Hand-over note: visit to a mural contractor

They decorate school halls, lobbies and showrooms. A painted wall takes them days. They want a vertical UV wall printer: a machine that stands in front of a finished wall and prints the picture straight onto it in UV-cured ink. Contractors like them should take 300 machines a year.

What they need:
- A picture 3 m wide, from 0.5 m to 2.6 m above the floor, in one setting and within 30 minutes.
- At most 4.8 m of free wall length for the whole machine, under a 3.6 m ceiling.
- Four colours and white, with 2 kg of ink on board.
- No visible seams: neighbouring parts of the picture meet within 0.2 mm.
- Plaster walls up to 30 mm out of true, with slopes up to 1 in 40.
- Indoor floors, often tiled, with 1 mm lips between tiles. People will step on anything that lies there, so allow for 100 kg.
- Two people bring it in a van: 120 kg complete, no single load over 25 kg, no rigid piece over 1.2 m.
- An ordinary 230 V socket, 300 W while printing.
- One standing operator, who picks the picture at the machine without a laptop.
- CE marking: emergency stop to ISO 13850, no restart by itself, 25 mm finger gaps to ISO 13854. The print heads must not fall when the power fails.

Factory cost should stay near 5,000 euros, print heads included. There is little money for tooling.

The maker is a medium-sized machine builder with its own assembly hall. Local suppliers offer castings, mouldings, machining, extrusions, sheet metal, welding, coating and circuit boards, and motion and electrical parts come from catalogues.

The designer's answer:

**What half an hour demands**

The picture can be printed in level or upright stripes. Level stripes throw the whole machine, about 70 kg, back and forth. Upright ones move only carriage, head unit and ink: 4.2 + 3 + 2 = 9.2 kg. I choose upright stripes, with an 8 mm sidestep after each.

Three metres take 375 passes, plus 13 for the lamp to catch up. The two heads sit 72 mm apart in height, so with its ramps a stroke is 2.3 m long. At 700 mm/s it takes 3.4 s and a step 0.4 s, so 388 passes need about 25 minutes.

**Keeping the foot of a tall mast straight**

A cart running freely on the floor is cheapest. But a 1 mm tile lip under one end of a 275 mm wheelbase moves the nozzles 9 mm at 2.6 m height. A frame around the whole picture needs two beams over 3 m long, spliced without a step. A track on the floor needs only short rails, levelled once.

Four 1 m sections give 3.6 m between the limit sensors, of which the lamp's lag takes 0.1 m. Three sections would print 2.5 m; five would overrun the 4.8 m of wall.

The rails are folded channels of 2.5 mm S355, 30 mm high, with a 12 mm lip along the outer edge. Their flanges guide the tyres, with 1 mm a side in the near rail and 3 mm in the far one, so the two don't fight. With two cross members a section, each rail would span 820 mm. With I = 23,000 mm⁴, the lip not counted, and 174 N a wheel it would sag 0.7 mm, and white and colour would part visibly. So every section has a third cross member in its middle. It halves the span and brings the sag to about 0.05 mm, but adds two castors to level.

**A mast that goes into a van**

Two 40 x 40 profiles stand 220 mm apart, in lengths of 1,000, 1,000, 950 and 110 mm, joined by steel bars in their slots. With the braces that makes 12 m. In 6063-T6 it weighs 17 kg; 40 x 40 x 3 steel tube would weigh 42 kg and use up the mass limit.

The carriage hangs beside the mast, which gives about 6 N m. Even if both uprights were solid, that would bend them 0.8 mm sideways at the top. So two braces rise from the deck, 240 mm to the side, and lean 3 degrees in to the mast head. Slotted quadrants set their lean.

Ground guide rails 3 m long would need machined seats and joints. Instead, six acetal rollers run in the profiles' own slots, three of them on eccentrics to take out play. The head unit's 30 N sits about 300 mm from the belt, so the end rollers, 256 mm apart, carry 35 N. This choice serves the cost aim most.

**Lifting the heads**

A 20 mm screw with 20 mm lead would have to turn at 2,100 rpm, and at 2.7 m length it whips near 350. A steel-cord belt has no such limit.

A ramp of 5 m/s² needs 9.2 x 14.8 = 136 N. The 400 W servo gives 1.27 N m x 5 on a 23.9 mm radius: 266 N, or 250 N after losses. It turns at 1,400 rpm. At the 600 N peak, the six clamped teeth at each belt end take 100 N apiece. The motor's brake closes without power, and rubber buffers on the belt block end the stroke.

**Stepping 8 mm**

Starting 70 kg at 0.2 m/s² takes 14 N, and rolling about as much again. The stepper gives 0.6 N m x 10 x 0.85 on a 60 mm wheel radius: 85 N. A second belt joins the axles, so all four wheels drive. With 4,000 encoder counts a turn, one count is 0.01 mm.

The 15 mm axles run in 6202 bearings in 15 mm side plates. Under most of their width the tyres have only 6 mm of hard TPU, so that the mast doesn't rock on them.

**Following the wall**

At 700 mm/s a slope of 1 in 40 asks for 17.5 mm/s. Moving the whole machine that fast is out of the question, so only the head unit slides, on two MGN12 guides with 40 mm of stroke. A stepper with a 2 mm lead screw gives 20 mm/s and 150 N, where friction and leads need perhaps 20 N. The screw locks itself. Ultrasonic probes sit 130 mm above and below the heads' middle, 45 mm beyond the nozzle guard, and see the wall first.

**Ink and light**

Tanks in the base would save 2 kg of moving mass, but 2.6 m of lift changes the pressure at the nozzles by some 26 kPa. The five tanks therefore ride on the carriage, with dampers at the heads.

White leads colour by 34 mm, about four steps, so it lies underneath. The main lamp follows on the left; its 20 mm window passes each stripe at least twice. A small lamp below the heads gels the ink right behind an up stroke. On a down stroke it runs ahead, and that ink waits up to about 7 s for the next pass. Printing only upwards would cure this but miss the half hour. If trials show the ink running, a second small lamp must go above the heads.

**Making 300 a year with one mould**

- Deck, side plates, mounts, ties and carriage plate: 6061-T6, laser-cut, then bored or drilled in jigs.
- Cabinet, door and pan: 1.2 mm DC01, folded. Carriage cover, rack and head shroud: folded 5052.
- Uprights and braces: sawn profile. Hubs, rollers and spacers: turned from bar or slugs. Only the tyre needs a mould.
- The nozzle guard is 430 stainless, which holds the magnets of the head cap.

Deck and side plates are reamed together, as are bulkhead and head arm. They stay matched sets, which costs something in spares.

Motors, gearboxes, belts, guides, heads, lamps, supplies and the touch computer are bought. Two boards are our own.

**Wiring and stopping**

Two 6 mm cables climb the mast and run down a chain of 50 mm radius, over eight diameters. Their plugs differ. Ink tubes stay on the carriage. The stop button opens a two-channel safety relay, which drops drives, lamps and brake supply. Power returns only by the reset button.

**Building and reaching it**

Base first, then mast with its belt, wheels, carriage, belt clamp and chain. The cabinet follows, held by four screws, then gear plate and door. The keepers come last, when the machine stands on its track; on site they go on before the mast is raised. The gear plate passes out through the doorway. An axle slides out for a new belt, and a hatch opens to the carriage board.

**Check against the brief**

- Picture: met. Both heads cover 431 to 2,959 mm height, and 3.5 m width; 500 to 2,600 mm and 3 m are asked.
- Time: 25 minutes by calculation; print quality at that speed to be tested.
- Room: met, 4.3 m of the 4.8 m with the cable loops, and 3.26 m high under 3.6 m.
- Colours and ink: met, five 400 ml tanks hold 2 l, about 2.1 kg.
- Seams: to be tested. With two cross members a section, the rail sag would shift the nozzles an estimated 0.14 mm in a step, and 2.8 mm each way along a section. Over the 34 mm between the heads that would make 0.14 x 34 / 8 = 0.6 mm. On half the span a wheel sinks an eighth as far, within half the length. That leaves 2.8 / 8 = 0.35 mm each way and 0.14 / 4 = 0.035 mm in a step, so 0.035 x 34 / 8 = 0.15 mm between the heads. Side play in the near rail may add far more: 2 mm over the tyres' 376 mm of guided length lets the nozzles, 771 mm away, swing 2 x 771 / 376 = 4 mm. Sprung side rollers, not in the model yet, must take it up. Whether the third cross member leaves less than 0.2 mm is to be measured under the machine's weight, for the members bend as well.
- Wall: 40 mm of stroke and 20 mm/s are enough for 30 mm and 17.5 mm/s. On the steepest slope the nozzle guard's edge comes 2 mm nearer to the wall than its middle, so its clearance is to be tested. A sharp step halts the print.
- Tile lips: met, the wheels run on the track, whose feet are screwed level over the 1 mm.
- Stepping on it: met by the steel, with up to about 250 MPa in a cross member and 92 MPa in a rail, both sound in S355. A person at the very end of a member, 32 mm outside castors 636 mm apart, puts 100 x 668 / 636 = 105 kg on one, and machine and track add about 35 kg, the load of two wheels. The castors' wheels, rated for 60 kg, would not bear these 140 kg. The track therefore stands on their levelling feet, rated for 150 kg each. That leaves only 7%, and only if all wheels press alike, so the wheel loads must be measured and stronger feet chosen if they come out higher.
- Transport: budgeted at 99 kg, though the groups add up nearer 110, and 2 kg of ink and about 2 kg of cables come on top. The 6 kg kept for missing parts brings it to the full 120 kg; to be weighed, and lightened if it is over. Heaviest load about 22 kg, the cabinet, once its leads to base and mast are disconnected inside; longest rigid piece 1,000 mm.
- Supply: 230 V met; 300 W estimated, to be measured.
- Operation: met, with the screen about 1.07 m up.
- Stop and restart: provided for, to be tested. The brake should halt a falling carriage in about 40 mm; to be measured.
- Finger gaps: 25 mm at the cabinet's back. Missed inside the mast, where the belt block passes the ties at 3 mm, at the rollers, wheels, keepers and track stops, and at the wall itself, which the heads must nearly touch. Guards must keep people out of these places while the drives run; what that takes at the wall, and what it costs, has to be worked out.
- Cost: not costed; parts and assembly have to be priced against the 5,000 euros before release. Rollers in the profile, folded sheet and the single mould serve it.

The machine is for level track only: along it, it would tip by itself at about 8 degrees, or 6 with the carriage up. A light push could topple it, so two keepers of folded 4 mm S355, screwed under the deck between the wheels, hook under the lips along the rails. Their 2.5 mm of play lets it lean about 0.9 degrees before they hold. What push it then bears must be tested with the carriage up at both ends of the track, where the outer wheels stand beyond the last castors.

The model that follows doesn't have the guards against finger traps yet. I hold back its release until they and the side rollers are in, and together they may add 6 kg at most.

design.py (build123d, millimetres) builds the pieces and their assembly, and ends with product, the parts list, where each made piece names the folder of its shop programs. Part 1 of 4:

FILE: design.py
"""Vertical UV wall printer on a floor track. x runs along the wall, y toward it, z up."""

import math

from build123d import *


O, X, Y, Z = Vector(0, 0, 0), Vector(1, 0, 0), Vector(0, 1, 0), Vector(0, 0, 1)
BOTH = (-1, 1)
CUT, KEEP = Mode.SUBTRACT, Mode.INTERSECT

# ---------------------------------------------------------------- standards
PITCH = {3: 0.5, 4: 0.7, 5: 0.8, 6: 1, 8: 1.25}  # ISO metric coarse
CLEAR = {3: 3.4, 4: 4.5, 5: 5.5, 6: 6.6, 8: 9}  # ISO 273 medium
CLINCH = {3: (4.2, 6.3, 1.5), 4: (5.4, 7.9, 2)}  # self-clinching nuts: shank, body, height
BEARINGS = {6202: (15, 21.4, 35, 11), 608: (8, 12.5, 22, 7), 625: (5, 8.5, 16, 5)}  # bore, inner ring, outside, width
SEAT_FIT, WEB = 0.01, 1  # M7 seats of the outer rings; a web between two bearings holds a wheel both ways
WASHERS = {5: (5.3, 15, 2), 8: (8.4, 21, 4)}  # DIN 7349: bore, outside, thickness
SPRING_WASHER_T, LUG_T, LUG_WIRE, CLIP_T, CLIP_EYE = 0.8, 0.8, Vector(9, 0, 11), 2, Vector(10, 0, 4.3)
SUNK = 2.24  # ISO 10642 head, in diameters
KEY_W, KEY_L, KEY_SEAT, KEY_WAY = 5, 22, 3, 2.3  # DIN 6885 A 5 x 5
NEMA23, NEMA17 = (57, 47.14, 38.1), (42, 31, 22)  # frame, hole square, pilot
FLANGE60 = (60, 49.5, 50)  # 60 mm servo flange: bolt circle 70
VESA = 75  # VESA 75
BUTTON_HOLE, SWITCH_L = 22.3, 28  # IEC 60947-5-1
SENSOR_HOLE = 12.5  # M12 barrel
EDGE, FINE_EDGE = 0.3, 0.2  # break on the cut edges of pieces too large to tumble, the finer one on walls under 2
OPEN_HOLE = 24  # round holes from this size up have their edges broken too
STANDOFF_D, PCB_T, PCB_HOLE, PCB_CORNER, PCB_LIFT = 7.1, 1.6, 3.2, 2, 10

# ---------------------------------------------------------------- track
SECTION, SECTIONS = 1000, 4
TRACK_START, GAUGE = -1760, 490
TRACK_L = SECTIONS * SECTION
RAIL_W, WIDE_RAIL_W, RAIL_H, RAIL_T, RAIL_LIP, RAIL_Z = 47, 51, 30, 2.5, 12, 65  # the near rail guides its tyres with 1 a side, the far one leaves 3
CROSS_W, CROSS_H, CROSS_T, CROSS_Y, CROSS_INSET = 60, 25, 2, (-372, 328), 90
CROSS_END_H, CROSS_TAPER = 13, (50, 62)  # the flanges are cut back where the castors swing
CASTOR_Y, CASTOR_STEM, CASTOR_STEM_L, CASTOR_SPINDLE = (-340, 296), 12, 9, 7
CASTOR_D, CASTOR_W, CASTOR_TRAIL = 50, 20, 44
CASTOR_SWIVEL = ((215, 245), (190, 180), (150, 170), (215, 190), (160, 190), (205, 200), (300, 170), (205, 200), (190, 180), (215, 200), (190, 180), (160, 190))
FISH_L, FISH_T, STUD_INSET, STUD_SPREAD = 100, 6, 35, 22
TRACK_STOP, TRACK_STOP_Y, TRACK_STOP_SCREWS = (40, 38, 20), -197, 20  # behind the near rail, on the first and last cross member
TRACK_STOP_X = (TRACK_START + CROSS_INSET, TRACK_START + TRACK_L - CROSS_INSET)

# ---------------------------------------------------------------- base
BASE_W, BASE_L, DECK_Z, DECK_T = 360, 540, 200, 8
UNDER_DECK = DECK_Z - DECK_T
SHEET = 1.2
SIDE_Y, SIDE_T, SIDE_H = 215, 15, 96  # outer face
SIDE_MID = SIDE_Y - SIDE_T / 2
SIDE_SCREWS, SIDE_DOWELS, PAN_SCREWS = (-95, -30, 30, 95), (-168, 168), (-165, -80, 80, 165)
KEEL_L, KEEL_H = 120, 21  # the part of a side plate that reaches down to the track stops
LIMIT_Y, LIMIT_SPREAD, LIMIT_GAP, SENSOR_L = -185, 180, 2.5, 65  # each sensor meets a track stop 30 before the keel does
WHEEL_D, WHEEL_W, WHEELBASE, TYRE_EDGE, TYRE_GIVE = 120, 40, 275, 5, 0.1
HUB_D, DISH_D, CAP_D, CAP_T = 96, 88, 30, 6
RIM_D, RIM_W = 108, 30  # a raised rim inside the tyre leaves a tread of 6
TREAD_GROOVES, TREAD_GROOVE = (12, 20, 28), (2, 1)
WINDOWS, WINDOW_R, WINDOW_HALF, WINDOW_CORNER = 6, (20, 40), (5, 14), 5.5
AXLE_Z = RAIL_Z + RAIL_T + WHEEL_D / 2 - TYRE_GIVE  # the machine's weight flattens the tyres
WHEEL_Y = (GAUGE - WHEEL_W) / 2  # inner face
AXLE_D, AXLE_PLAY, AXLE_HALF = 15, 0.05, WHEEL_Y + WHEEL_W - CAP_T  # h6 shafting, on whose ends the caps seat
SHOULDER_D, SPACER_BORE, WAVE_H = 30, AXLE_D + 0.25, 1.5
SPACER_L = WHEEL_Y - SIDE_Y - WAVE_H
BELT_PITCH, BELT_W, BELT_T, BELT_LINE = 5, 15, 1.7, 0.57  # HTD 5M
BELT_OUT, PULLEY_HUB, PULLEY_FLANGE = 30, 8, 1.5  # from a gearbox's face to the middle of its belt
PULLEY_OUT = BELT_OUT - (BELT_W + 1) / 2 - PULLEY_FLANGE - PULLEY_HUB
MOTOR_TEETH, AXLE_TEETH, SCAN_TEETH = 18, 36, 30
LINK_TEETH, LINK_Y = 30, 150  # a belt of 700 joins the axles, so that all four wheels drive
GEARBOX_L, GEARBOX_SHAFT, GEAR_RATIO = 66, 14, 5
TRAVEL_AT = Vector(57.2, 60, 140)  # face of the travel gearbox, for a belt of 300
MOUNT_W, MOUNT_T, MOUNT_SCREWS = 76, 10, 44
KEEPER_W, KEEPER_T, KEEPER_Y, KEEPER_PLAY, KEEPER_SCREWS = 60, 4, (224, 273, 293), 2.5, (30, 480)  # flange's edge, toe's tip and outer face
FLOOR_PORT, PORT_D = Vector(58, -140), 32

# ---------------------------------------------------------------- mast
PROFILE, SLOT_W, SLOT_LIP, SLOT_VEE, SLOT_FLOOR, SLOT_ROOM, CORE_D = 40, 8.2, 3, 1.5, 6, 20, 6.8  # 40 x 40, slot 8
HALF = PROFILE / 2
MAST_X, MAST_Y, MAST_SPAN = -100, 140, 220
UPRIGHT_Y = (MAST_Y - MAST_SPAN / 2, MAST_Y + MAST_SPAN / 2)
TIE_X = MAST_X + HALF
STAGE, UPPER_STAGE, TOP_STAGE, BRACE_TOP = 1000, 950, 110, 965
FOOT_THREAD = 25
MAST_TOP = DECK_Z + 2 * STAGE + UPPER_STAGE + TOP_STAGE
BRACE_X, BRACE_LEAN, BRACE_LIFT, BRACE_PIVOT = 140, 3, 3, 27
BAR_L, BAR_W, BAR_T, BAR_SCREWS, SPARE_BAR = 140, 16, 5, (-54, -18, 18, 54), 85
TIE_L, TIE_H, TIE_T = MAST_SPAN + PROFILE, 40, 8
BRIGHT_TIES, BLACK_TIES = (1120, 2020), (2175, 2695)
TIE_PIN = 5  # two dowels in each tie bear on the uprights' inner faces, and so set the rollers' gauge
TIE_PINS = MAST_SPAN - PROFILE - TIE_PIN
TOP_TIE_H, IDLER_SLIDE, IDLER_SPIGOT, IDLER_FLANGE, IDLER_HOLE = 55, 12, 12, 54, 8.2
IDLER_Z = MAST_TOP - TOP_TIE_H / 2
IDLER_GUARD_W, IDLER_GUARD_OUT, IDLER_GUARD_T, IDLER_SIGHT = 62, 36, 2, 8
FOOT_PLATE_H, FOOT_PLATE_ROWS, FOOT_PLATE_SCREWS = 90, 50, 100
SCAN_AT = Vector(TIE_X + MOUNT_T, MAST_Y, DECK_Z + FOOT_PLATE_H / 2)  # face of the scan gearbox
HOME_AT, TOP_LIMIT_Z = Vector(0, 62, 25), 3220  # home sensor, from the scan shaft, and the limit sensor above it
NIP_GUARD, NIP_FOOT, NIP_SCREWS = ((-29, 32), (-43, 40), 34), 50, (42, 50)  # about the scan shaft: across, up, out
DECK_EARTH, MAST_EARTH, CLIP_Y = Vector(86, 10), Vector(0, -75, -22), (110, 134)
LIMIT_CLIP = Vector(86, -11)  # on each tie, for the limit sensor's lead
BRACKET_T = 3
QUAD_Z, QUAD_R, QUAD_CENTRE, QUAD_ARC, QUAD_SWEEP, QUAD_SCREWS = 3075, 64, 17, 55, (12, 82), 90
SHOE_W, SHOE_H, SHOE_L, SHOE_SCREWS = 50, 45, 42, (26, 30)
BUFFER_D, BUFFER_H, BUFFER_STUD, BUFFER_Y = 30, 25, 10, 35  # above and below the belt block, from the belt's back
STOP_ANGLE, STOP_ANGLE_W, STOP_ANGLE_SCREWS = (50, 75, 6), 32, (30, 60)  # EN 10056 angle, its long leg down the rear upright
SCAN_RANGE = (-5, 2610)  # from buffer to buffer; it prints from 0 to 2600
CHAIN_X, CHAIN_Y, CHAIN_W, CHAIN_H, CHAIN_PITCH = -90, 82, 32, 15, 25
CHAIN_R, CHAIN_ROOM, CHAIN_BEND_Z, CHAIN_END_L, CHAIN_SCREWS = 50, (10, 25), 268, 40, 16  # its cables roll at over eight diameters

# ---------------------------------------------------------------- cabinet (heights from the deck)
CAB_FRONT, CAB_BACK, CAB_H = -BASE_L / 2, -37, 937  # the carriage passes its back with 25 for a finger, ISO 13854
CAB_X = BASE_W / 2
SLOPE, SLOPE_TOP = 30, -50
BROW = CAB_H - (SLOPE_TOP - CAB_FRONT) * math.tan(math.radians(SLOPE))
PLINTH, LINTEL, JAMB_Y, JAMB_W = 54, 757, -247, 20
DOOR_DEPTH, DOOR_GAP, DOOR_LIP = 21, 2, 10
DOOR_Z = (PLINTH + DOOR_GAP, LINTEL - DOOR_GAP)
SCREEN = Pos(0, (SLOPE_TOP + CAB_FRONT) / 2, (CAB_H + BROW) / 2) * Rot(SLOPE, 0, 0)
BEZEL, DISPLAY, COMPUTER = (306, 240, 4), (262, 190), (284, 216, 44)
YOKE_SPAN, YOKE_W, YOKE_T, PAD_T, PAD_GIVE = COMPUTER[0] + 16, 100, 2, 4, 0.8
LATCH_AT, LATCH_FACE, LATCH_BODY, LATCH_SCREWS = Vector(-124, CAB_FRONT, 398), (28, 90), (20, 54), 72
LOCK_D, LOCK_OUT = 12, 25
CAM_REACH, CAM_W, CAM_T, CAM_SQUARE, CAM_EDGE, CAM_RAMP = 50, 22, 4, 8, 1, 25
CAM_DEPTH = JAMB_Y + SHEET - CAB_FRONT
HINGE_AT, HINGE_Z, HINGE_HOLES = Vector(CAB_X + 4, -247.5), (170, 640), (11, 26)
STOP_AT, INLET_AT = Vector(-CAB_X, -175, 779), Vector(-CAB_X, -167, 42)
RESET_AT = STOP_AT + Y * 75
INLET_BODY, INLET_SCREWS = (27, 28), 40  # IEC 60320 C14
SWITCH_AT, FAN_AT, FAN_HOLES = Vector(CAB_X, -200, 250), Vector(CAB_X, -155, 680), 71.5
VENT_AT, VENTS, VENT_PITCH = Vector(CAB_X, -130, 120), 8, 10
SOCKETS_AT, BACK_PORT = (Vector(20, CAB_BACK, 820), Vector(55, CAB_BACK, 820)), Vector(70, CAB_BACK, 36)
SOCKET_D = (16, 20)  # GX16 for the heads, GX20 for lamp and slide: neither plug fits the other's socket
CAP_STOW = Vector(10, CAB_BACK, 560)  # where the head cap sticks while the machine prints
EARTH_AT, DOOR_EARTH = Vector(-110, CAB_BACK, 36), Vector(130, CAB_FRONT + 12, DOOR_Z[0])
CAB_SCREW_INSET = 20  # from sides, back and jambs, where the walls stiffen the floor
CAB_SCREWS = [Vector(s * (CAB_X - CAB_SCREW_INSET), y) for s in BOTH for y in (JAMB_Y + CAB_SCREW_INSET, CAB_BACK - CAB_SCREW_INSET)]
GEAR_W, GEAR_H, GEAR_T, GEAR_LIFT, GEAR_SCREWS = 300, 680, 4, 12, (270, 650)
GEAR = Location(Plane((0, CAB_BACK - GEAR_LIFT - GEAR_T, 405), x_dir=X, z_dir=-Y))
# On the gear plate: middle, size, and the spread of the fixing holes
PANEL = {
    "Mains filter": ((-112, -265), (44, 60, 30), (0, 72)),
    "DIN rail": ((30, -265), (230, 35, 7.5), (214, 0)),
    "Logic supply": ((-85, -60), (115, 215, 30), (50, 227)),
    "Stepper drive": ((3, -80), (34, 106, 75), (0, 118)),
    "Braking resistor": ((58, -80), (40, 140, 20), (0, 152)),
    "Servo drive": ((112, -80), (45, 150, 130), (0, 162)),
    "Head supply": ((-95, 135), (97, 99, 30), (50, 111)),
    "Lamp driver": ((112, 125), (60, 150, 35), (0, 162)),
}
BOARDS = {"IO board": ((18, 125), (100, 90), (90, 80)), "Main board": ((0, 265), (160, 100), (150, 90))}
IO_PLUGS = {"supply": (-28, -37), "safety": (-6, -37), "steppers": (20, -37), "carriage": (33, -37), "brake": (44, -18), "servo": (44, 0),
            "fan": (-43, -10), "home": (-34, 39), "top": (-20, 39), "travel": (-2, 39), "main": (23, 39)}

# ---------------------------------------------------------------- carriage (heights from the axis of the head slide)
HEAD_Z = 395
PLATE_X, PLATE_T, PLATE_Y, PLATE_Z = -130, 6, (-9, 318), (-100, 195)  # left face
PLATE_BACK = PLATE_X + PLATE_T
PLATE_WINDOWS, PLATE_WINDOW = ((55, 148), (140, 148)), (75, 60)
ROLLER_D, ROLLER_W, ROLLER_TIP, ROLLER_Z = 24, 11, 6, (-82, 46, 174)
ROLLER_OUT = ROLLER_D / 2 - (SLOT_W - ROLLER_TIP) / 2 - SLOT_VEE
ROLLER_Y = (UPRIGHT_Y[0] - HALF - ROLLER_OUT, UPRIGHT_Y[1] + HALF + ROLLER_OUT)
ROLLER_SEAT = MAST_X - ROLLER_W / 2
STUD_HOLE, SPACER_D, SPACER_NOSE, THROW, ECCENTRIC_AF, ECCENTRIC_SPIGOT = 5.1, 12, 8, 0.6, 12, 8
CLAMP_Z, CLAMP_L, CLAMP_W, CLAMP_T, CLAMP_HOLES, BLOCK_T, BLOCK_SCREWS = 0, 60, 34, 6, (25, 44), 50, (18, 20)  # 3 clear of the ties
CLAMP_GROOVE, CLAMP_TEETH = (BELT_W + 3, 3, 2.1), [(k + 0.5) * BELT_PITCH for k in range(-6, 6)]
FLAG_W, FLAG_T, FLAG_Z, FLAG_SCREWS, TOP_FLAG_Z, FLAG_GAP = 18, 2, (-135, -36), (-60, -45), 85, 1.5
HANGER_AT = Vector(CHAIN_X - 2 * CHAIN_R, CHAIN_Y, PLATE_Z[0] - 2 * BRACKET_T)  # the chain's moving end, under its bracket
HANGER_W, HANGER_H, HANGER_SCREWS, HANGER_PORT, END_FLANGE_T, END_SCREWS = 56, 44, (24, -70), (14, 28), 6, 44
GUIDE_Z, GUIDE_Y, GUIDE_L, GUIDE_PITCH, GUIDE_H, BLOCK_Y, BLOCK_HOLES, BLOCK_THREAD = 22, 240, 120, 25, 13, 262, 20, 3.5  # MGN12H
GAP_RANGE, STOP_PIN_Y, STOP_PIN = (-35, 5), 290, 8
GAP_AT, LEAD, NUT_Y, NUT_HOLES = Vector(-167, 152, 0), 2, 212, 16  # face of the gap motor; Tr8x2
ANGLE_T, ANGLE_FOOT, ANGLE_SCREWS = 3, 24, (16, 28)
MOTOR_FLOAT = 1  # each way across the bend of the motor's angle
END_TAB, END_SWITCH_Z, OVERRUN = (13, -84), -91, 1.5
PUMP_AT, PUMP_SCREWS = Vector(0, 126, -78), 62
GAP_BOARD = Location(Plane((PLATE_X - PCB_LIFT, 48, -14), x_dir=-Y, z_dir=-X))
GAP_BOARD_SIZE, GAP_BOARD_HOLES = (78, 150), (68, 140)
GAP_PLUGS = {"supply": (31, 22), "lamp": (31, -18), "motor": (-33, 55), "upper probe": (-33, 40), "lower probe": (-33, 27), "out": (-33, 14),
             "in": (-33, 1), "laser": (-33, -14), "heater": (-33, -27), "pump": (-33, -40), "stirrer": (-33, -53)}
TANKS, TANK_PITCH, TANK_X, TANK_MID, TANK, TANK_SCREWS = 5, 62, -177, 160, (70, 60, 128), 36
TANK_Y = [TANK_MID + (k - (TANKS - 1) / 2) * TANK_PITCH for k in range(TANKS)]
SHELF_Z, RACK_T, RACK_H, RACK_SCREWS, RACK_ROW, SPIGOT_L, RETURN_SPIGOT = 72, 2, 36, (30, 137, 250), 96, 12, 20
COVER_X, COVER_T, COVER_SCREWS = -215, 1, (-93, 110, 188)
SIGHT_Z, SIGHT_SLOT = 140, (70, 7)
ARM_GATE = (-207, -76, 56)  # the cover's opening toward the head: left edge, bottom, top
HATCH_AT, HATCH, HATCH_SCREWS = Vector(COVER_X, 45, -28), (96, 132), (84, 120)
GLAND_D, GLAND_PITCH, GLAND_THREAD, GLAND_AF, GLAND_H = 25, 1.5, 8, 30, 27  # cable gland M25x1.5, EN 62444
COUPLER_AT, COUPLER_SCREWS, LAMP_PORT, LAMP_PORT_D = Vector(COVER_X, 160, 128), 44, Vector(COVER_X, 160, 20), GLAND_D + 0.4
LAMP_LEADS = ((9, 4), (7, -5))  # diameter, and height above the middle of the port

# ---------------------------------------------------------------- head unit
ARM_X = PLATE_X - GUIDE_H - PLATE_T  # left face
HEAD_X, FACE_Y = ARM_X + PLATE_T / 2, 521
ARM_HALF, ARM_SKIRT = 38, (306, -70)
HEAD_W, HEAD_H, HEAD_DEPTH, HEAD_T, HEAD_BOX, HEAD_RIM = 110, 320, 106, 2, 168, 22
BULKHEAD_Y = FACE_Y - 100  # rear face
BULKHEAD_SCREWS, ARM_SCREWS, ARM_DOWELS, LID_SCREWS, KEY_HOLE = 146, (-32, -10, 10, 32), 42, 60, 5
GUARD, GUARD_SCREWS, GUARD_BEVEL = (106, 170, 5), (76, 152), 2
PIVOT_AT, SKEW_AT, PIVOT_D = Z * (-GUARD_SCREWS[1] / 2), Z * (GUARD_SCREWS[1] / 2), 5  # the guard swings 0.4 degrees each way on its pivot
SKEW_AF, SKEW_L, SKEW_BOSS, SKEW_THROW, SKEW_HOLE = 10, 14, 8, 1, 4.1
HEADS_AT, HEAD_BODY, HEAD_NOSE, HEAD_EARS, STEM_PITCH = (Vector(-17, 0, 36), Vector(17, 0, -36)), (46, 40, 28), (38, 26, 3.5), 50, 10
PROBE_Z, LASER_AT = 130, Vector(30, 0, 101)
PROBE_BACK, PROBE_POSTS, PROBE_WINDOW = 22, 44, 26  # set back, so that the wall lies beyond their blind zone of 20
LAMP, LAMP_Y, LAMP_SCREWS = (94, 170, 35), -45, (60, 120)
PINNING_AT, PINNING, PINNING_WINDOW, PINNING_SCREWS = Z * -100, (94, 22, 60), (74, 12), 86  # a lamp as wide as both heads
CAP_PLATE, CAP_SEAL, CAP_SPIGOT, MAGNET_D, MAGNET_H, MAGNET_SEAT = (84, 112, 4), (36, 24), 6, 16, 5, (16.2, 1)  # the head cap
MAGNETS_AT = (Vector(28, 0, 36), Vector(-28, 0, -36))
HEAD_BOARD_AT, HEAD_BOARD, HEAD_BOARD_HOLES, HEAD_BOARD_LIFT = Vector(0, 260, -17), (90, 104), (76, 90), 35
RIBBON_W, RIBBON_T, RIBBON_X, RIBBON_Z = 20, 0.5, -189, ((-12, 28), (-44, -44))


# ================================================================ features
def seat(at, way, across=None):
    """A place whose z points along way."""
    way = Vector(way)
    return Location(Plane(Vector(at), x_dir=across or (Z.cross(way) if abs(way.Z) < 0.99 else X), z_dir=way))


def spot(place, *at):
    return (place * Pos(*at)).position


def facing(place, way=Z):
    return spot(place, way) - place.position


def pair(at, way, spread):
    return [Vector(at) + way * (s * spread / 2) for s in BOTH]


def four(at, u, v, spread_u, spread_v=None):
    return [q for p in pair(at, u, spread_u) for q in pair(p, v, spread_v or spread_u)]


def about(size, middle=0):
    return middle - size / 2, middle + size / 2


def block(x, y, z, mode=Mode.ADD):
    with Locations((min(x), min(y), min(z))):
        Box(*(abs(b - a) for a, b in (x, y, z)), align=Align.MIN, mode=mode)


def rods(spots, way, d, length, mode=Mode.ADD):
    with Locations(*[seat(p, way) for p in spots]):
        Cylinder(d / 2, length, align=(Align.CENTER, Align.CENTER, Align.MIN), mode=mode)


def disc(d, z0, z1, mode=Mode.ADD):
    rods([Z * z0], Z, d, z1 - z0, mode)


def holes(spots, way, d, depth):
    rods(spots, way, d, depth, CUT)


def slab(place, w, h, r, thick, mode=Mode.ADD):
    """A rectangle with round corners, raised from its place."""
    with BuildSketch(Plane(place)) as outline:
        RectangleRounded(w, h, r)
    extrude(outline.sketch, thick, mode=mode)


def slots(places, length, w, thick, mode=CUT):
    with BuildSketch(*[Plane(p) for p in places]) as outline:
        SlotOverall(length, w)
    extrude(outline.sketch, thick, mode=mode)


def hexagon(flats, z0, z1, mode=Mode.ADD):
    with BuildSketch(Plane.XY.offset(z0)) as outline:
        RegularPolygon(flats / 2, 6, major_radius=False)
    extrude(outline.sketch, z1 - z0, mode=mode)


def shape(plane, corners):
    """A sketch through corners (u, v) or (u, v, radius)."""
    with BuildSketch(plane) as outline:
        Polygon(*[c[:2] for c in corners], align=None)
        for u, v, r in (c for c in corners if len(c) == 3):
            fillet(outline.vertices().sort_by_distance((u, v, 0))[0], r)
    return outline.sketch


def raised(plane, corners, thick, mode=Mode.ADD):
    extrude(shape(plane, corners), thick, dir=plane.z_dir, mode=mode)


def turned(corners, mode=Mode.ADD):
    """Revolves corners (radius, z) about z."""
    revolve(shape(Plane.XZ, corners), Axis.Z, mode=mode)


def folded(plane, line, t, width):
    """Bent sheet of inside radius t: one face follows the line, and the thickness lies to its left."""
    face = [Vector(p) for p in line]
    left = [Z.cross(b - a).normalized() for a, b in zip(face, face[1:])]
    near, far = [], []
    for p, m, n in zip(face, [left[0], *left], [*left, left[-1]]):
        q, turn = p + (m + n) * (t / (1 + m.dot(n))), m.cross(n).Z
        radii = ((2 * t,), (t,)) if turn > 0 else ((t,), (2 * t,)) if turn < 0 else ((), ())
        near.append((p.X, p.Y, *radii[0]))
        far.append((q.X, q.Y, *radii[1]))
    raised(plane, near + far[::-1], width)


def break_edges(part, t, size):
    """Chamfers both sides of the outline and cut-outs of a sheet t thick. Small round holes stay square, for what is pressed or screwed into them."""
    if size:
        faces = part.faces()
        cut = faces.filter_by(lambda face: any(math.isclose(edge.length, t, abs_tol=1e-4) for edge in face.outer_wire().edges()))
        skin = set((faces - cut).edges())
        chamfer([edge for edge in cut.edges() if edge in skin and not (edge.is_closed and 2 * edge.radius < OPEN_HOLE)], size)


def tapped(spots, way, d, depth):
    """Blind threads, with the tap drill's run and point below them."""
    core, drilled = d - PITCH[d], depth + 3 * PITCH[d]
    holes(spots, way, d, depth)
    holes(spots, way, core, drilled)
    with Locations(*[seat(Vector(p) + way * drilled, way) for p in spots]):
        Cone(core / 2, 0, 0.3 * core, align=(Align.CENTER, Align.CENTER, Align.MIN), mode=CUT)


def countersunk(spots, way, d, depth):
    with Locations(*[seat(p, -way) for p in spots]):
        CounterSinkHole(CLEAR[d] / 2, SUNK * d / 2, depth, 90)


def twin_seat(bore, side):
    """Corners of two bearing seats with the web between them, from +z to -z."""
    half = [(bore + 0.4, side), (bore, side - 0.4), (bore, WEB / 2), (bore - 1, WEB / 2)]
    return half + [(r, -z) for r, z in half[::-1]]


def pulley_r(teeth):
    return teeth * BELT_PITCH / (2 * math.pi) - BELT_LINE


def on_plate(y, z, x=PLATE_X):
    return Vector(x, y, z)


BELT_Y = MAST_Y + pulley_r(SCAN_TEETH)  # toothed face of the strand that carries the carriage
BLOCK_AT = Vector(MAST_X, BELT_Y + BELT_T, CLAMP_Z)
BLOCK_BOLTS = four(on_plate(BLOCK_AT.Y + BLOCK_T / 2, CLAMP_Z), Y, Z, *BLOCK_SCREWS)
BUFFER_TIPS = about(CLAMP_L + 2 * BUFFER_H, HEAD_Z + CLAMP_Z)
STOP_HEELS = (BUFFER_TIPS[0] + SCAN_RANGE[0], BUFFER_TIPS[1] + SCAN_RANGE[1] + STOP_ANGLE[2])
FLAGS = [seat(on_plate(MAST_Y + HOME_AT.Y, z, PLATE_BACK), X, across) for z, across in ((0, Y), (TOP_FLAG_Z, -Y))]
FLAG_HOLES = [spot(flag, Y * z) for flag in FLAGS for z in FLAG_SCREWS]
HANGER_HOLES = pair(on_plate(CHAIN_Y, HANGER_SCREWS[1], PLATE_BACK), Y, HANGER_SCREWS[0])
SIDE_AXLES = pair(Y * (AXLE_Z - UNDER_DECK), X, WHEELBASE)
BRACES = [Pos(BRACE_X, y, DECK_Z + BRACE_LIFT) * Rot(0, -BRACE_LEAN, 0) for y in UPRIGHT_Y]
SHOE_PIVOT = spot(BRACES[0], Z * BRACE_PIVOT)
SHOES = [Pos(SHOE_PIVOT.X, y + s * HALF, DECK_Z) * Rot(0, 0, 90 - 90 * s) for y, s in zip(UPRIGHT_Y, (1, -1))]
SHOE_HOLES = pair(Y * SHOE_SCREWS[1], X, SHOE_SCREWS[0])
GUIDE_HOLES = [on_plate(GUIDE_Y + k * GUIDE_PITCH, s * GUIDE_Z) for s in BOTH for k in (-2, -1, 2)]
SLIDER_HOLES = [p for s in BOTH for p in four((ARM_X, BLOCK_Y, s * GUIDE_Z), Y, Z, BLOCK_HOLES)]
END_SWITCHES = [on_plate(y, END_SWITCH_Z) for y in (NUT_Y + GAP_RANGE[0] + OVERRUN, NUT_Y + END_TAB[0] + GAP_RANGE[1] - OVERRUN)]


def panel_holes(name):
    u, v = PANEL[name][2]
    return [Vector(s * u / 2, s * v / 2) for s in BOTH]


def profile_outline():
    """Corners of the mast profile: four T slots with vee mouths for the rollers."""
    lip, room, floor = HALF - SLOT_LIP, SLOT_ROOM / 2, SLOT_FLOOR - 1.5
    half = [(HALF, HALF - 1), (HALF, SLOT_W / 2 + SLOT_VEE), (HALF - SLOT_VEE, SLOT_W / 2), (lip, SLOT_W / 2), (lip, room), (SLOT_FLOOR + room - floor, room), (SLOT_FLOOR, floor)]
    side = [(u, -v) for u, v in half] + half[::-1]
    return [(u * c - v * s, u * s + v * c) for c, s in ((1, 0), (0, 1), (-1, 0), (0, -1)) for u, v in side]


def profile_voids():
    a, b = SLOT_ROOM / 2 + 1.7, HALF - 1.7
    return [[(s * a, t * a), (s * b, t * a), (s * b, t * b), (s * a, t * b)] for s in BOTH for t in BOTH]


# ================================================================ made pieces: track
def make_rail(width=RAIL_W, edge=EDGE):
    with BuildPart() as p:
        a, b = about(width)
        lip = RAIL_H - RAIL_T  # its underside, which the keepers hook
        folded(Plane.YZ.offset(-SECTION / 2), [(a - RAIL_LIP, lip), (a, lip), (a, 0), (b, 0), (b, RAIL_H)], RAIL_T, SECTION)
        holes(four(O, X, Y, SECTION - 2 * STUD_INSET, STUD_SPREAD), Z, 5, RAIL_T)
        break_edges(p.part, RAIL_T, edge)
    return p.part


def make_wide_rail(edge=EDGE):
    return make_rail(WIDE_RAIL_W, edge)


def make_cross_member(edge=EDGE):
    """Deep enough to be stepped on: 1000 N in its middle give 240 MPa."""
    with BuildPart() as p:
        a, b = about(CROSS_W)
        folded(Plane.XZ.offset(-CROSS_Y[1]), [(b, -CROSS_H), (b, 0), (a, 0), (a, -CROSS_H)], CROSS_T, CROSS_Y[1] - CROSS_Y[0])
        for end, y, s in zip(CROSS_Y, CASTOR_Y, BOTH):
            raised(Plane.YZ.offset(a), [(end, -CROSS_H), (end, -CROSS_END_H), (y - s * CROSS_TAPER[0], -CROSS_END_H, 5), (y - s * CROSS_TAPER[1], -CROSS_H)], CROSS_W, CUT)
            holes([Y * y], -Z, CASTOR_STEM + 0.5, CROSS_T)
        holes(pair(Y * TRACK_STOP_Y, X, TRACK_STOP_SCREWS), -Z, CLEAR[5], CROSS_T)  # any section can be the last
        break_edges(p.part, CROSS_T, edge)
    return p.part


def make_track_stop():
    w, l, h = TRACK_STOP
    with BuildPart() as p:
        block(about(w), about(l), (0, h))
        countersunk(pair(Z * h, X, TRACK_STOP_SCREWS), -Z, 5, h)
    return p.part


def make_rail_splice():
    with BuildPart() as p:
        slab(Pos(), FISH_L, RAIL_W, 2, FISH_T)
        holes(four(O, X, Y, 2 * STUD_INSET, STUD_SPREAD), Z, CLEAR[5], FISH_T)
    return p.part


# ================================================================ made pieces: base
def make_deck(edge=EDGE):
    with BuildPart() as p:
        slab(Pos(Z * -DECK_T), BASE_W, BASE_L, 2, DECK_T)
        break_edges(p.part, DECK_T, edge)
        countersunk([Vector(x, s * SIDE_MID) for x in SIDE_SCREWS for s in BOTH], -Z, 5, DECK_T)
        holes([Vector(x, s * SIDE_MID) for x in SIDE_DOWELS for s in BOTH], -Z, 5, DECK_T)
        holes([Vector(MAST_X, y) for y in UPRIGHT_Y], -Z, CLEAR[8], DECK_T)
        holes(pair((TIE_X + MOUNT_T / 2, MAST_Y), Y, FOOT_PLATE_SCREWS), -Z, CLEAR[5], DECK_T)
        holes(CAB_SCREWS + [spot(shoe, h) - Z * DECK_Z for shoe in SHOES for h in SHOE_HOLES], -Z, 6, DECK_T)
        holes([FLOOR_PORT], -Z, PORT_D + 10, DECK_T)
        holes([DECK_EARTH], -Z, 4, DECK_T)
        holes(four(O, X, Y, *KEEPER_SCREWS), -Z, 6, DECK_T)
        slots([seat(q, -Z) for q in pair((TRAVEL_AT.X, TRAVEL_AT.Y + MOUNT_T / 2), X, MOUNT_SCREWS)], 14, 6, DECK_T)  # belt tension
    return p.part


def make_base_side(edge=EDGE):
    """The outer face lies on z = 0 and the top edge on y = 0."""
    _, _, outside, width = BEARINGS[6202]
    with BuildPart() as p:
        end = CAB_X - SHEET - 0.3
        half = [(KEEL_L / 2, -SIDE_H - KEEL_H, 2), (KEEL_L / 2, -SIDE_H, 2), (end, -SIDE_H, 3), (end, 0)]
        raised(Plane.XY.offset(-SIDE_T), half + [(-u, *rest) for u, *rest in half[::-1]], SIDE_T)
        break_edges(p.part, SIDE_T, edge)
        holes(SIDE_AXLES, -Z, SHOULDER_D, SIDE_T)
        with Locations(*SIDE_AXLES):
            CounterSinkHole((outside - SEAT_FIT) / 2, outside / 2 + 0.5, width, 90)  # 6202 bearings
        tapped([Vector(x, 0, -SIDE_T / 2) for x in SIDE_SCREWS], -Y, 5, 14)
        tapped([Vector(x, -SIDE_H, -SIDE_T / 2) for x in PAN_SCREWS], Y, 4, 11)
        holes([Vector(x, 0, -SIDE_T / 2) for x in SIDE_DOWELS], -Y, 5, 10)
    return p.part


def make_base_pan(edge=FINE_EDGE):
    with BuildPart() as p:
        folded(Plane.XZ.offset(-SIDE_Y), [(-CAB_X, SIDE_H + SHEET - 0.5), (-CAB_X, 0), (CAB_X, 0), (CAB_X, SIDE_H + SHEET - 0.5)], SHEET, 2 * SIDE_Y)
        holes([Vector(x, s * SIDE_MID) for x in PAN_SCREWS for s in BOTH], Z, CLEAR[4], SHEET)
        for s in BOTH:
            slab(Pos(Y * (s * SIDE_Y)), KEEL_L + 6, 2 * SIDE_T + 2, 1, SHEET, CUT)
        holes(pair(Y * LIMIT_Y, X, LIMIT_SPREAD), Z, SENSOR_HOLE, SHEET)
        break_edges(p.part, SHEET, edge)
    return p.part


def axle_end(side):
    r, step = (AXLE_D - AXLE_PLAY) / 2, SIDE_Y + 1
    return [(u, side * v) for u, v in ((AXLE_D / 2, step), (r, step + 1), (r, AXLE_HALF - 0.8), (r - 0.4, AXLE_HALF))][::side]


KEYS_ALONG = (-(WHEEL_Y + (WHEEL_W - CAP_T) / 2), WHEEL_Y + (WHEEL_W - CAP_T) / 2, TRAVEL_AT.Y + BELT_OUT - 3, LINK_Y - 3)


def make_axle():
    with BuildPart() as p:
        turned([(0, -AXLE_HALF), *axle_end(-1), *axle_end(1), (0, AXLE_HALF)])
        slots([seat((AXLE_D / 2 - KEY_SEAT, 0, z), X, Z) for z in KEYS_ALONG], KEY_L, KEY_W, KEY_SEAT)
        for s in BOTH:
            tapped([Z * (s * AXLE_HALF)], Z * -s, 5, 12)
    return p.part


def hub_rim():
    """Corners of the face on which the tyre is bonded."""
    hub, rim, (a, b) = HUB_D / 2, RIM_D / 2, about(RIM_W, WHEEL_W / 2)
    return [(hub, 0), (hub, a), (rim, a), (rim, b), (hub, b), (hub, WHEEL_W)]


def make_wheel_hub():
    bore, dish, web = AXLE_D / 2, DISH_D / 2, WHEEL_W - CAP_T
    (inner, outer), (narrow, wide) = WINDOW_R, WINDOW_HALF
    with BuildPart() as p:
        turned([(bore + 0.5, 0), *hub_rim(), (dish + 2, WHEEL_W), (dish, web), (bore, web), (bore, 0.5)])
        for k in range(WINDOWS):
            corners = [(u, v, WINDOW_CORNER) for u, v in ((inner, -narrow), (outer, -wide), (outer, wide), (inner, narrow))]
            raised(Plane.XY.rotated((0, 0, (k + 0.5) * 360 / WINDOWS)), corners, web, CUT)
        block((0, bore + KEY_WAY), about(KEY_W), (0, web), CUT)
    return p.part


def make_tyre():
    """Polyurethane of 95 Shore A, thin and hard so that the mast does not rock on it."""
    r, floor = WHEEL_D / 2, WHEEL_D / 2 - TREAD_GROOVE[1]
    with BuildPart() as p:
        turned([(r, 0, TYRE_EDGE), (r, WHEEL_W, TYRE_EDGE), *hub_rim()[::-1]])
        for a, b in (about(TREAD_GROOVE[0], z) for z in TREAD_GROOVES):
            turned([(floor, a), (r, a), (r, b), (floor, b)], CUT)
    return p.part


def make_hub_cap():
    with BuildPart() as p:
        disc(CAP_D, 0, CAP_T)
        chamfer(p.edges().sort_by(Axis.Z)[-1], 1.5)
        countersunk([Z * CAP_T], -Z, 5, CAP_T)
    return p.part


def make_wheel_spacer():
    with BuildPart() as p:
        disc(21, 0, SPACER_L)  # bears on the inner ring only
        disc(SPACER_BORE, 0, SPACER_L, CUT)
    return p.part


def make_keeper():
    """Hooks under a rail's lip, so that a push can't topple the machine. Its flange bears on the deck at z = 0."""
    edge, tip, outside = KEEPER_Y
    low = RAIL_Z + RAIL_H - RAIL_T - KEEPER_PLAY - KEEPER_T - UNDER_DECK
    with BuildPart() as p:
        folded(Plane.YZ.offset(-KEEPER_W / 2), [(tip, low), (outside, low), (outside, 0), (edge, 0)], KEEPER_T, KEEPER_W)
        holes(pair(Y * (KEEPER_SCREWS[1] / 2), X, KEEPER_SCREWS[0]), -Z, CLEAR[6], KEEPER_T)
    return p.part


def gearbox_seat():
    """Pilot bore and screw holes for a 60 mm flange that bears on z = 0."""
    with Locations(Rot(180, 0, 0)):
        CounterSinkHole(FLANGE60[2] / 2, FLANGE60[2] / 2 + 0.5, MOUNT_T, 90)
    holes(four(O, X, Y, FLANGE60[1]), Z, CLEAR[5], MOUNT_T)


def make_travel_mount():
    top = UNDER_DECK - TRAVEL_AT.Z
    with BuildPart() as p:
        a, b = about(MOUNT_W)
        raised(Plane.XY, [(a, a, 6), (b, a, 6), (b, top), (a, top)], MOUNT_T)
        gearbox_seat()
        tapped(pair((0, top, MOUNT_T / 2), X, MOUNT_SCREWS), -Y, 5, 13)
    return p.part


# ================================================================ made pieces: mast
def mast_profile(length):
    with BuildSketch() as section:
        Polygon(*profile_outline(), align=None)
        for void in profile_voids():
            with Locations((Vector(void[0]) + Vector(void[2])) / 2):
                Rectangle(abs(void[2][0] - void[0][0]), abs(void[2][1] - void[0][1]), mode=CUT)
        Circle(CORE_D / 2, mode=CUT)
    extrude(section.sketch, length)


def make_lower_upright():
    with BuildPart() as p:
        mast_profile(STAGE)
        holes([O], Z, 8, FOOT_THREAD)
    return p.part


def make_middle_upright():
    with BuildPart() as p:
        mast_profile(STAGE)
    return p.part


def make_upper_upright():
    with BuildPart() as p:
        mast_profile(UPPER_STAGE)
    return p.part


def make_top_upright():
    with BuildPart() as p:
        mast_profile(TOP_STAGE)
    return p.part


def make_upper_brace():
    with BuildPart() as p:
        mast_profile(BRACE_TOP)
        chamfer(p.faces().sort_by(Axis.Z)[-1].edges(), FINE_EDGE)
    return p.part


def make_splice_bar():
    with BuildPart() as p:
        block(about(BAR_W), about(BAR_L), (-BAR_T, 0))
        holes([Y * y for y in BAR_SCREWS], -Z, 6, BAR_T)
    return p.part


def make_foot_plate():
    """Ties the uprights at the deck and carries the scan gearbox."""
    with BuildPart() as p:
        slab(Pos(), TIE_L, FOOT_PLATE_H, 2, MOUNT_T)
        gearbox_seat()
        holes(four(O, X, Y, MAST_SPAN, FOOT_PLATE_ROWS), Z, CLEAR[6], MOUNT_T)
        holes(pair(O, X, TIE_PINS), Z, TIE_PIN, MOUNT_T)
        holes([Vector(-HOME_AT.Y, HOME_AT.Z)], Z, SENSOR_HOLE, MOUNT_T)
        holes([Vector(-MAST_EARTH.Y, MAST_EARTH.Z), *pair(X * -NIP_SCREWS[0], Y, NIP_SCREWS[1])], Z, 4, MOUNT_T)
        tapped(pair((0, -FOOT_PLATE_H / 2, MOUNT_T / 2), X, FOOT_PLATE_SCREWS), Y, 5, 14)
    return p.part


def make_pulley_guard():
    """Covers the scan pulley; its lid reaches in between the belt's strands. Its foot bears on x = 0."""
    (y0, y1), (z0, z1), out = NIP_GUARD
    lid, corner = math.floor(pulley_r(SCAN_TEETH)) - 3, 2 * SHEET + 0.6
    with BuildPart() as p:
        folded(Plane.XY.offset(z0), [(-SHEET, NIP_FOOT), (-SHEET, y1), (-out, y1), (-out, y0), (-7, y0)], SHEET, z1 - z0 - corner)
        folded(Plane.XZ.offset(-lid), [(-4, z1), (-out, z1), (-out, 0)], SHEET, 2 * lid)
        holes(pair(Y * NIP_SCREWS[0], Z, NIP_SCREWS[1]), -X, CLEAR[4], SHEET)
    return p.part


def make_tie():
    with BuildPart() as p:
        slab(Pos(), TIE_L, TIE_H, 2, TIE_T)
        holes(pair(O, X, MAST_SPAN), Z, CLEAR[6], TIE_T)
        holes(pair(O, X, TIE_PINS), Z, TIE_PIN, TIE_T)
        holes(pair(X * (CHAIN_Y - MAST_Y), Y, CHAIN_SCREWS), Z, 4, TIE_T)  # the chain hangs from the tie that suits the mast's height
        holes([X * (y + CLIP_EYE.X - MAST_Y) for y in CLIP_Y] + [LIMIT_CLIP], Z, 4, TIE_T)
    return p.part


def make_top_tie():
    with BuildPart() as p:
        slab(Pos(), TIE_L, TOP_TIE_H, 2, MOUNT_T)
        holes(four(O, X, Y, MAST_SPAN, TOP_TIE_H - 25), Z, CLEAR[6], MOUNT_T)
        holes(pair(O, X, TIE_PINS), Z, TIE_PIN, MOUNT_T)
        holes([Vector(HOME_AT.Y, TOP_LIMIT_Z - IDLER_Z)], Z, SENSOR_HOLE, MOUNT_T)
        slots([seat(O, Z, Y)], IDLER_SPIGOT + IDLER_SLIDE, IDLER_SPIGOT + 0.3, MOUNT_T)
        holes([Vector(0, -TOP_TIE_H / 2, MOUNT_T / 2)], Y, 5, TOP_TIE_H / 2)  # jack screw
    return p.part


def make_idler():
    r, rim, run, end = pulley_r(SCAN_TEETH), IDLER_FLANGE / 2, (BELT_W + 1) / 2, (BELT_W + 1) / 2 + PULLEY_FLANGE
    with BuildPart() as p:
        turned([(rim, -end), (rim, -run), (r, -run), (r, run), (rim, run), (rim, end), *twin_seat((BEARINGS[608][2] - SEAT_FIT) / 2, end)])
    return p.part


def make_idler_spacer():
    nose, tail, r = HALF - IDLER_GUARD_T - BEARINGS[608][3] - WEB / 2, 1 - MOUNT_T - IDLER_GUARD_T, IDLER_SPIGOT / 2
    with BuildPart() as p:
        turned([(IDLER_HOLE / 2, tail), (r - 0.5, tail), (r, tail + 0.5), (r, 0), (12, 0), (12, nose - 4), (r, nose - 4), (r, nose), (IDLER_HOLE / 2, nose)])
    return p.part


def make_idler_guard():
    """Its cheeks keep a slack belt on the idler. Its back bears on the top tie at z = 0."""
    a, b = about(IDLER_GUARD_W)
    with BuildPart() as p:
        folded(Plane.XZ.offset(-TOP_TIE_H / 2), [(a, IDLER_GUARD_OUT), (a, 0), (b, 0), (b, IDLER_GUARD_OUT)], IDLER_GUARD_T, TOP_TIE_H)
        holes([O], Z, IDLER_SPIGOT + 0.3, IDLER_GUARD_T)
        holes([Vector(a, 0, HALF)], X, IDLER_SIGHT, IDLER_GUARD_W)
    return p.part


def make_stop_angle():
    """Its heel lies on the x axis; a buffer strikes the short leg."""
    shelf, leg, t = STOP_ANGLE
    with BuildPart() as p:
        raised(Plane.YZ.offset(-STOP_ANGLE_W / 2), [(0, 0), (shelf, 0), (shelf, t), (t, t), (t, leg), (0, leg)], STOP_ANGLE_W)
        holes([Z * z for z in STOP_ANGLE_SCREWS], Y, CLEAR[6], t)
    return p.part


def make_quadrant():
    """Its arcs let a brace's lean be set. Its flange bears on the upright at x = 0."""
    back = HALF + BRACKET_T
    with BuildPart() as p:
        folded(Plane.XY.offset(-QUAD_R), [(QUAD_CENTRE, back), (0, back), (0, 2 - HALF)], BRACKET_T, 2 * QUAD_R)
        with BuildSketch(Plane.XZ.offset(-back)):
            with Locations((QUAD_CENTRE, 0)):
                Circle(QUAD_R)
                Rectangle(QUAD_R, 2 * QUAD_R, align=(Align.MAX, Align.CENTER), mode=CUT)
            for start in (QUAD_SWEEP[0], -QUAD_SWEEP[1]):
                SlotArc(Edge.make_circle(QUAD_ARC, Plane((QUAD_CENTRE, 0)), start, start + QUAD_SWEEP[1] - QUAD_SWEEP[0]), CLEAR[6], mode=CUT)
        extrude(amount=BRACKET_T)
        holes(pair(O, Z, QUAD_SCREWS), X, CLEAR[6], BRACKET_T)
    return p.part


def make_brace_foot():
    with BuildPart() as p:
        folded(Plane.YZ.offset(-SHOE_W / 2), [(0, SHOE_H), (0, 0), (SHOE_L, 0)], BRACKET_T, SHOE_W)
        holes([Z * (SHOE_PIVOT.Z - DECK_Z)], Y, CLEAR[6], BRACKET_T)
        holes(SHOE_HOLES, Z, CLEAR[6], BRACKET_T)
    return p.part


# ================================================================ made pieces: cabinet
def hinge_holes(side):
    return [p for z in HINGE_Z for p in pair((CAB_X, HINGE_AT.Y + side * HINGE_HOLES[0], z), Z, HINGE_HOLES[1])]


def gear_screws():
    return four((0, CAB_BACK, GEAR.position.Z), X, Z, *GEAR_SCREWS)


def make_cabinet_shell(edge=FINE_EDGE):
    r, relief = 2 * SHEET, JAMB_Y + 4
    with BuildPart() as p:
        folded(Plane.XY, [(CAB_X, CAB_FRONT), (CAB_X, CAB_BACK), (-CAB_X, CAB_BACK), (-CAB_X, CAB_FRONT)], SHEET, CAB_H)
        side = [(0, 0), (0, CAB_H), (SLOPE_TOP, CAB_H, r), (CAB_FRONT, BROW, r), (CAB_FRONT, LINTEL, r), (relief, LINTEL), (relief, PLINTH), (CAB_FRONT, PLINTH, r), (CAB_FRONT, 0, r)]
        raised(Plane.YZ.offset(-BASE_W), side, 2 * BASE_W, KEEP)
        for s in BOTH:
            jamb = [(s * (CAB_X - JAMB_W), JAMB_Y), (s * CAB_X, JAMB_Y), (s * CAB_X, relief)]
            folded(Plane.XY.offset(PLINTH + 3), jamb[::s], SHEET, LINTEL - PLINTH - 6)
        holes([STOP_AT, RESET_AT], X, BUTTON_HOLE, SHEET)
        slab(seat(INLET_AT, X), INLET_BODY[0] + 0.6, INLET_BODY[1] + 0.6, 1, SHEET, CUT)
        holes(pair(INLET_AT, Y, INLET_SCREWS), X, CLINCH[3][0], SHEET)
        holes([SWITCH_AT], -X, BUTTON_HOLE, SHEET)
        holes(hinge_holes(1), -X, CLINCH[4][0], SHEET)
        holes(four(FAN_AT, Y, Z, FAN_HOLES), -X, CLEAR[4], SHEET)
        for k in range(-4, 5):
            slots([seat(FAN_AT + Z * (8 * k), -X)], round(2 * math.sqrt(38 ** 2 - (8 * k) ** 2)), 5, SHEET)
        slots([seat(VENT_AT + Z * (k * VENT_PITCH), -X) for k in range(VENTS)], 100, 4, SHEET)
        for at, d in zip(SOCKETS_AT, SOCKET_D):
            holes([at], -Y, d + 0.2, SHEET)
        holes([BACK_PORT], -Y, PORT_D, SHEET)
        holes([EARTH_AT], -Y, 4, SHEET)
        holes(gear_screws(), -Y, STANDOFF_D, SHEET)
        break_edges(p.part, SHEET, edge)
    return p.part


def between_sides(line, z):
    """A bent strip between the shell's sides; its rear corners clear the shell's bends at height z."""
    inside, back = CAB_X - SHEET, CAB_BACK - SHEET
    folded(Plane.YZ.offset(-inside), line, SHEET, 2 * inside)
    for s in BOTH:
        raised(Plane.XY.offset(z), [(s * inside, back), (s * (inside - SHEET), back), (s * inside, back - SHEET)], SHEET, CUT)


def make_cabinet_hood():
    with BuildPart() as p:
        between_sides([(CAB_BACK - SHEET, CAB_H), (SLOPE_TOP, CAB_H), (CAB_FRONT, BROW), (CAB_FRONT, LINTEL), (JAMB_Y, LINTEL)], CAB_H - SHEET)
        slab(SCREEN, COMPUTER[0] + 1, COMPUTER[1] + 1, 2, -SHEET, CUT)
    return p.part


def make_cabinet_floor():
    with BuildPart() as p:
        between_sides([(JAMB_Y, PLINTH), (CAB_FRONT, PLINTH), (CAB_FRONT, 0), (CAB_BACK - SHEET, 0)], 0)
        holes(CAB_SCREWS, Z, CLEAR[6], SHEET)
        holes([FLOOR_PORT], Z, PORT_D, SHEET)
    return p.part

def make_door(edge=FINE_EDGE):
    (low, high), back, corner = DOOR_Z, CAB_FRONT + DOOR_DEPTH, 2 * SHEET + 0.6
    with BuildPart() as p:
        folded(Plane.XY.offset(low + corner), [(DOOR_LIP - CAB_X, back), (-CAB_X, back), (-CAB_X, CAB_FRONT), (CAB_X, CAB_FRONT), (CAB_X, back)], SHEET, high - low - 2 * corner)
        folded(Plane.YZ.offset(corner - CAB_X), [(back, high), (CAB_FRONT, high), (CAB_FRONT, low), (back, low)], SHEET, BASE_W - 2 * corner)
        slab(seat(LATCH_AT, Y), LATCH_BODY[0] + 0.6, LATCH_BODY[1] + 0.6, 2, SHEET, CUT)
        holes(pair(LATCH_AT, Z, LATCH_SCREWS), Y, CLEAR[4], SHEET)
        holes(hinge_holes(-1), -X, CLINCH[4][0], SHEET)
        holes([DOOR_EARTH], Z, 4, SHEET)
        break_edges(p.part, SHEET, edge)
    return p.part


def make_latch_cam():
    with BuildPart() as p:
        slab(Pos((CAM_W / 2 - CAM_REACH) / 2, 0), CAM_REACH + CAM_W / 2, CAM_W, 2, CAM_T)
        block(about(CAM_SQUARE + 0.3), about(CAM_SQUARE + 0.3), (0, CAM_T), CUT)
        ramp = (CAM_T - CAM_EDGE) / math.tan(math.radians(CAM_RAMP))  # the ramps draw the door onto its seal
        for plane, edge in ((Plane.YZ, -CAM_W / 2), (Plane.YZ, CAM_W / 2), (Plane.XZ, -CAM_REACH)):
            raised(plane.offset(-CAM_REACH), [(edge, CAM_EDGE), (edge, CAM_T), (edge - math.copysign(ramp, edge), CAM_T)], 2 * CAM_REACH, CUT)
    return p.part


def make_screen_yoke():
    """Screwed to the computer's back, its padded legs draw the bezel onto the hood"""
    a, b = about(YOKE_SPAN)
    low, tip = -COMPUTER[2] - YOKE_T, PAD_GIVE - PAD_T - SHEET
    with BuildPart() as p:
        folded(Plane.XZ.offset(-YOKE_W / 2), [(a, tip), (a, low), (b, low), (b, tip)], YOKE_T, YOKE_W)
        holes(four(Z * low, X, Y, VESA), Z, CLEAR[4], YOKE_T)
    return p.part


def make_gear_plate():
    with BuildPart() as p:
        slab(Pos(Z * -GEAR_T), GEAR_W, GEAR_H, 5, GEAR_T)
        holes(four(O, X, Y, *GEAR_SCREWS), -Z, CLEAR[5], GEAR_T)
        holes([Vector(PANEL[name][0]) + h for name in PANEL for h in panel_holes(name)], -Z, 4, GEAR_T)
        holes([h for at, _, spread in BOARDS.values() for h in four(at, X, Y, *spread)], -Z, 3, GEAR_T)
    return p.part


def bare_board(size, spread):
    slab(Pos(), *size, PCB_CORNER, PCB_T)
    holes(four(O, X, Y, *spread), Z, PCB_HOLE, PCB_T)


def make_io_board():
    with BuildPart() as p:
        bare_board(*BOARDS["IO board"][1:])
    return p.part


# ================================================================ made pieces: carriage
def make_gap_board():
    with BuildPart() as p:
        bare_board(GAP_BOARD_SIZE, GAP_BOARD_HOLES)
    return p.part


def make_carriage_plate(edge=EDGE):
    (y0, y1), (z0, z1) = PLATE_Y, PLATE_Z
    with BuildPart() as p:
        slab(seat(on_plate((y0 + y1) / 2, (z0 + z1) / 2), X), y1 - y0, z1 - z0, 2, PLATE_T)
        for at in PLATE_WINDOWS:
            slab(seat(on_plate(*at), X), *PLATE_WINDOW, 10, PLATE_T, CUT)
        break_edges(p.part, PLATE_T, edge)
        holes([on_plate(ROLLER_Y[0], z - THROW) for z in ROLLER_Z], X, ECCENTRIC_SPIGOT, PLATE_T)
        holes([on_plate(ROLLER_Y[1], z) for z in ROLLER_Z], X, STUD_HOLE, PLATE_T)
        holes(BLOCK_BOLTS, X, CLEAR[5], PLATE_T)
        holes([on_plate(STOP_PIN_Y, 0)], X, STOP_PIN, PLATE_T)
        holes([on_plate(y, RACK_ROW) for y in RACK_SCREWS] + pair(on_plate(GAP_AT.Y + ANGLE_SCREWS[0], 0), Z, ANGLE_SCREWS[1]), X, 4, PLATE_T)
        holes(FLAG_HOLES + HANGER_HOLES, -X, 4, PLATE_T)
        holes(GUIDE_HOLES + END_SWITCHES + pair(PUMP_AT + X * PLATE_X, Y, PUMP_SCREWS), X, 3, PLATE_T)
        holes(four(GAP_BOARD.position + X * PCB_LIFT, Y, Z, *GAP_BOARD_HOLES), X, 3, PLATE_T)
        for y, way in zip(PLATE_Y, (Y, -Y)):
            tapped([on_plate(y, z, PLATE_X + PLATE_T / 2) for z in COVER_SCREWS], way, 3, 8)
    return p.part


def make_roller():
    r, side, tip, bore = ROLLER_D / 2, ROLLER_W / 2, ROLLER_TIP / 2, BEARINGS[625][2] / 2 - 3 * SEAT_FIT
    with BuildPart() as p:
        turned([(r - side + tip, -side), (r, -tip), (r, tip), (r - side + tip, side), *twin_seat(bore, side)])
    return p.part


def make_roller_spacer():
    length = ROLLER_SEAT - PLATE_BACK
    with BuildPart() as p:
        disc(SPACER_D, 0, length - 2)
        disc(SPACER_NOSE, 0, length)
        disc(STUD_HOLE, 0, length, CUT)
    return p.part


def make_eccentric():
    """Turned by a spanner, it takes the play out of its roller."""
    length, r = ROLLER_SEAT - PLATE_BACK, (ECCENTRIC_SPIGOT - 0.05) / 2
    with BuildPart() as p:
        hexagon(ECCENTRIC_AF, 0, length - 2)
        turned([(0, 1 - PLATE_T), (r - 0.3, 1 - PLATE_T), (r, 1.3 - PLATE_T), (r, 0), (0, 0)])
        disc(SPACER_NOSE - 0.7, 0, length)
        holes([Vector(0, THROW, length)], -Z, STUD_HOLE, length + PLATE_T)
    return p.part


def make_belt_block():
    """The belt's back lies on y = 0, its middle on x = 0."""
    with BuildPart() as p:
        block((PLATE_BACK - MAST_X, CLAMP_W / 2), (0, BLOCK_T), about(CLAMP_L))
        tapped(four(O, X, Z, *CLAMP_HOLES), Y, 4, 11)
        tapped(four((PLATE_BACK - MAST_X, BLOCK_T / 2), Y, Z, *BLOCK_SCREWS), X, 5, 12)
        for s in BOTH:
            tapped([Vector(0, BUFFER_Y, s * CLAMP_L / 2)], Z * -s, 6, BUFFER_STUD + 2)
    return p.part


def make_belt_clamp():
    """Its grooves take six HTD 5M teeth of each end of the belt."""
    with BuildPart() as p:
        block(about(CLAMP_W), (-CLAMP_T, 0), about(CLAMP_L))
        holes(four(O, X, Z, *CLAMP_HOLES), -Y, CLEAR[4], CLAMP_T)
        slots([seat(Z * z, -Y) for z in CLAMP_TEETH], *CLAMP_GROOVE)
    return p.part


def make_home_flag():
    with BuildPart() as p:
        slab(Pos(0, sum(FLAG_Z) / 2), FLAG_W, FLAG_Z[1] - FLAG_Z[0], 2, FLAG_T)
        holes([Y * z for z in FLAG_SCREWS], Z, CLEAR[4], FLAG_T)
    return p.part


def make_chain_bracket():
    """Reaches from the plate's back under the cover; the cables rise through it."""
    back, low = PLATE_BACK + BRACKET_T, HANGER_AT.Z
    with BuildPart() as p:
        folded(Plane.XZ.offset(-CHAIN_Y - HANGER_W / 2), [(HANGER_AT.X - CHAIN_H, low), (back, low), (back, low + HANGER_H)], BRACKET_T, HANGER_W)
        slab(Pos(HANGER_AT), *HANGER_PORT, 4, BRACKET_T, CUT)
        holes(pair(HANGER_AT, Y, END_SCREWS), Z, CLEAR[4], BRACKET_T)
        holes(HANGER_HOLES, X, CLEAR[4], BRACKET_T)
    return p.part


def screw_angle(foot_x, half_width, reach):
    """An angle across the lead screw, which lies on the y axis; its foot bears on x = foot_x."""
    folded(Plane.XY.offset(-half_width), [(-reach, 0), (foot_x, 0), (foot_x, ANGLE_FOOT)], ANGLE_T, 2 * half_width)
    holes(pair((foot_x, ANGLE_SCREWS[0]), Z, ANGLE_SCREWS[1]), -X, CLEAR[4], ANGLE_T)


def make_motor_angle():
    """Slots let the NEMA 17 motor line up with its nut; its screws are tightened last, with the slide drawn in."""
    with BuildPart() as p:
        screw_angle(PLATE_X - GAP_AT.X, 22, 22)
        for spots, w in (([O], NEMA17[2] + 0.3), (four(O, X, Z, NEMA17[1]), CLEAR[3])):
            slots([seat(q, Y, X) for q in spots], w + 2 * MOTOR_FLOAT, w, ANGLE_T)
    return p.part


def make_nut_angle():
    with BuildPart() as p:
        screw_angle(ARM_X - GAP_AT.X, 21, 12)
        holes([O], Y, 10.5, ANGLE_T)
        slots([seat(O, Y, Z)], NUT_HOLES + 3.2, 3.2, ANGLE_T)
    return p.part
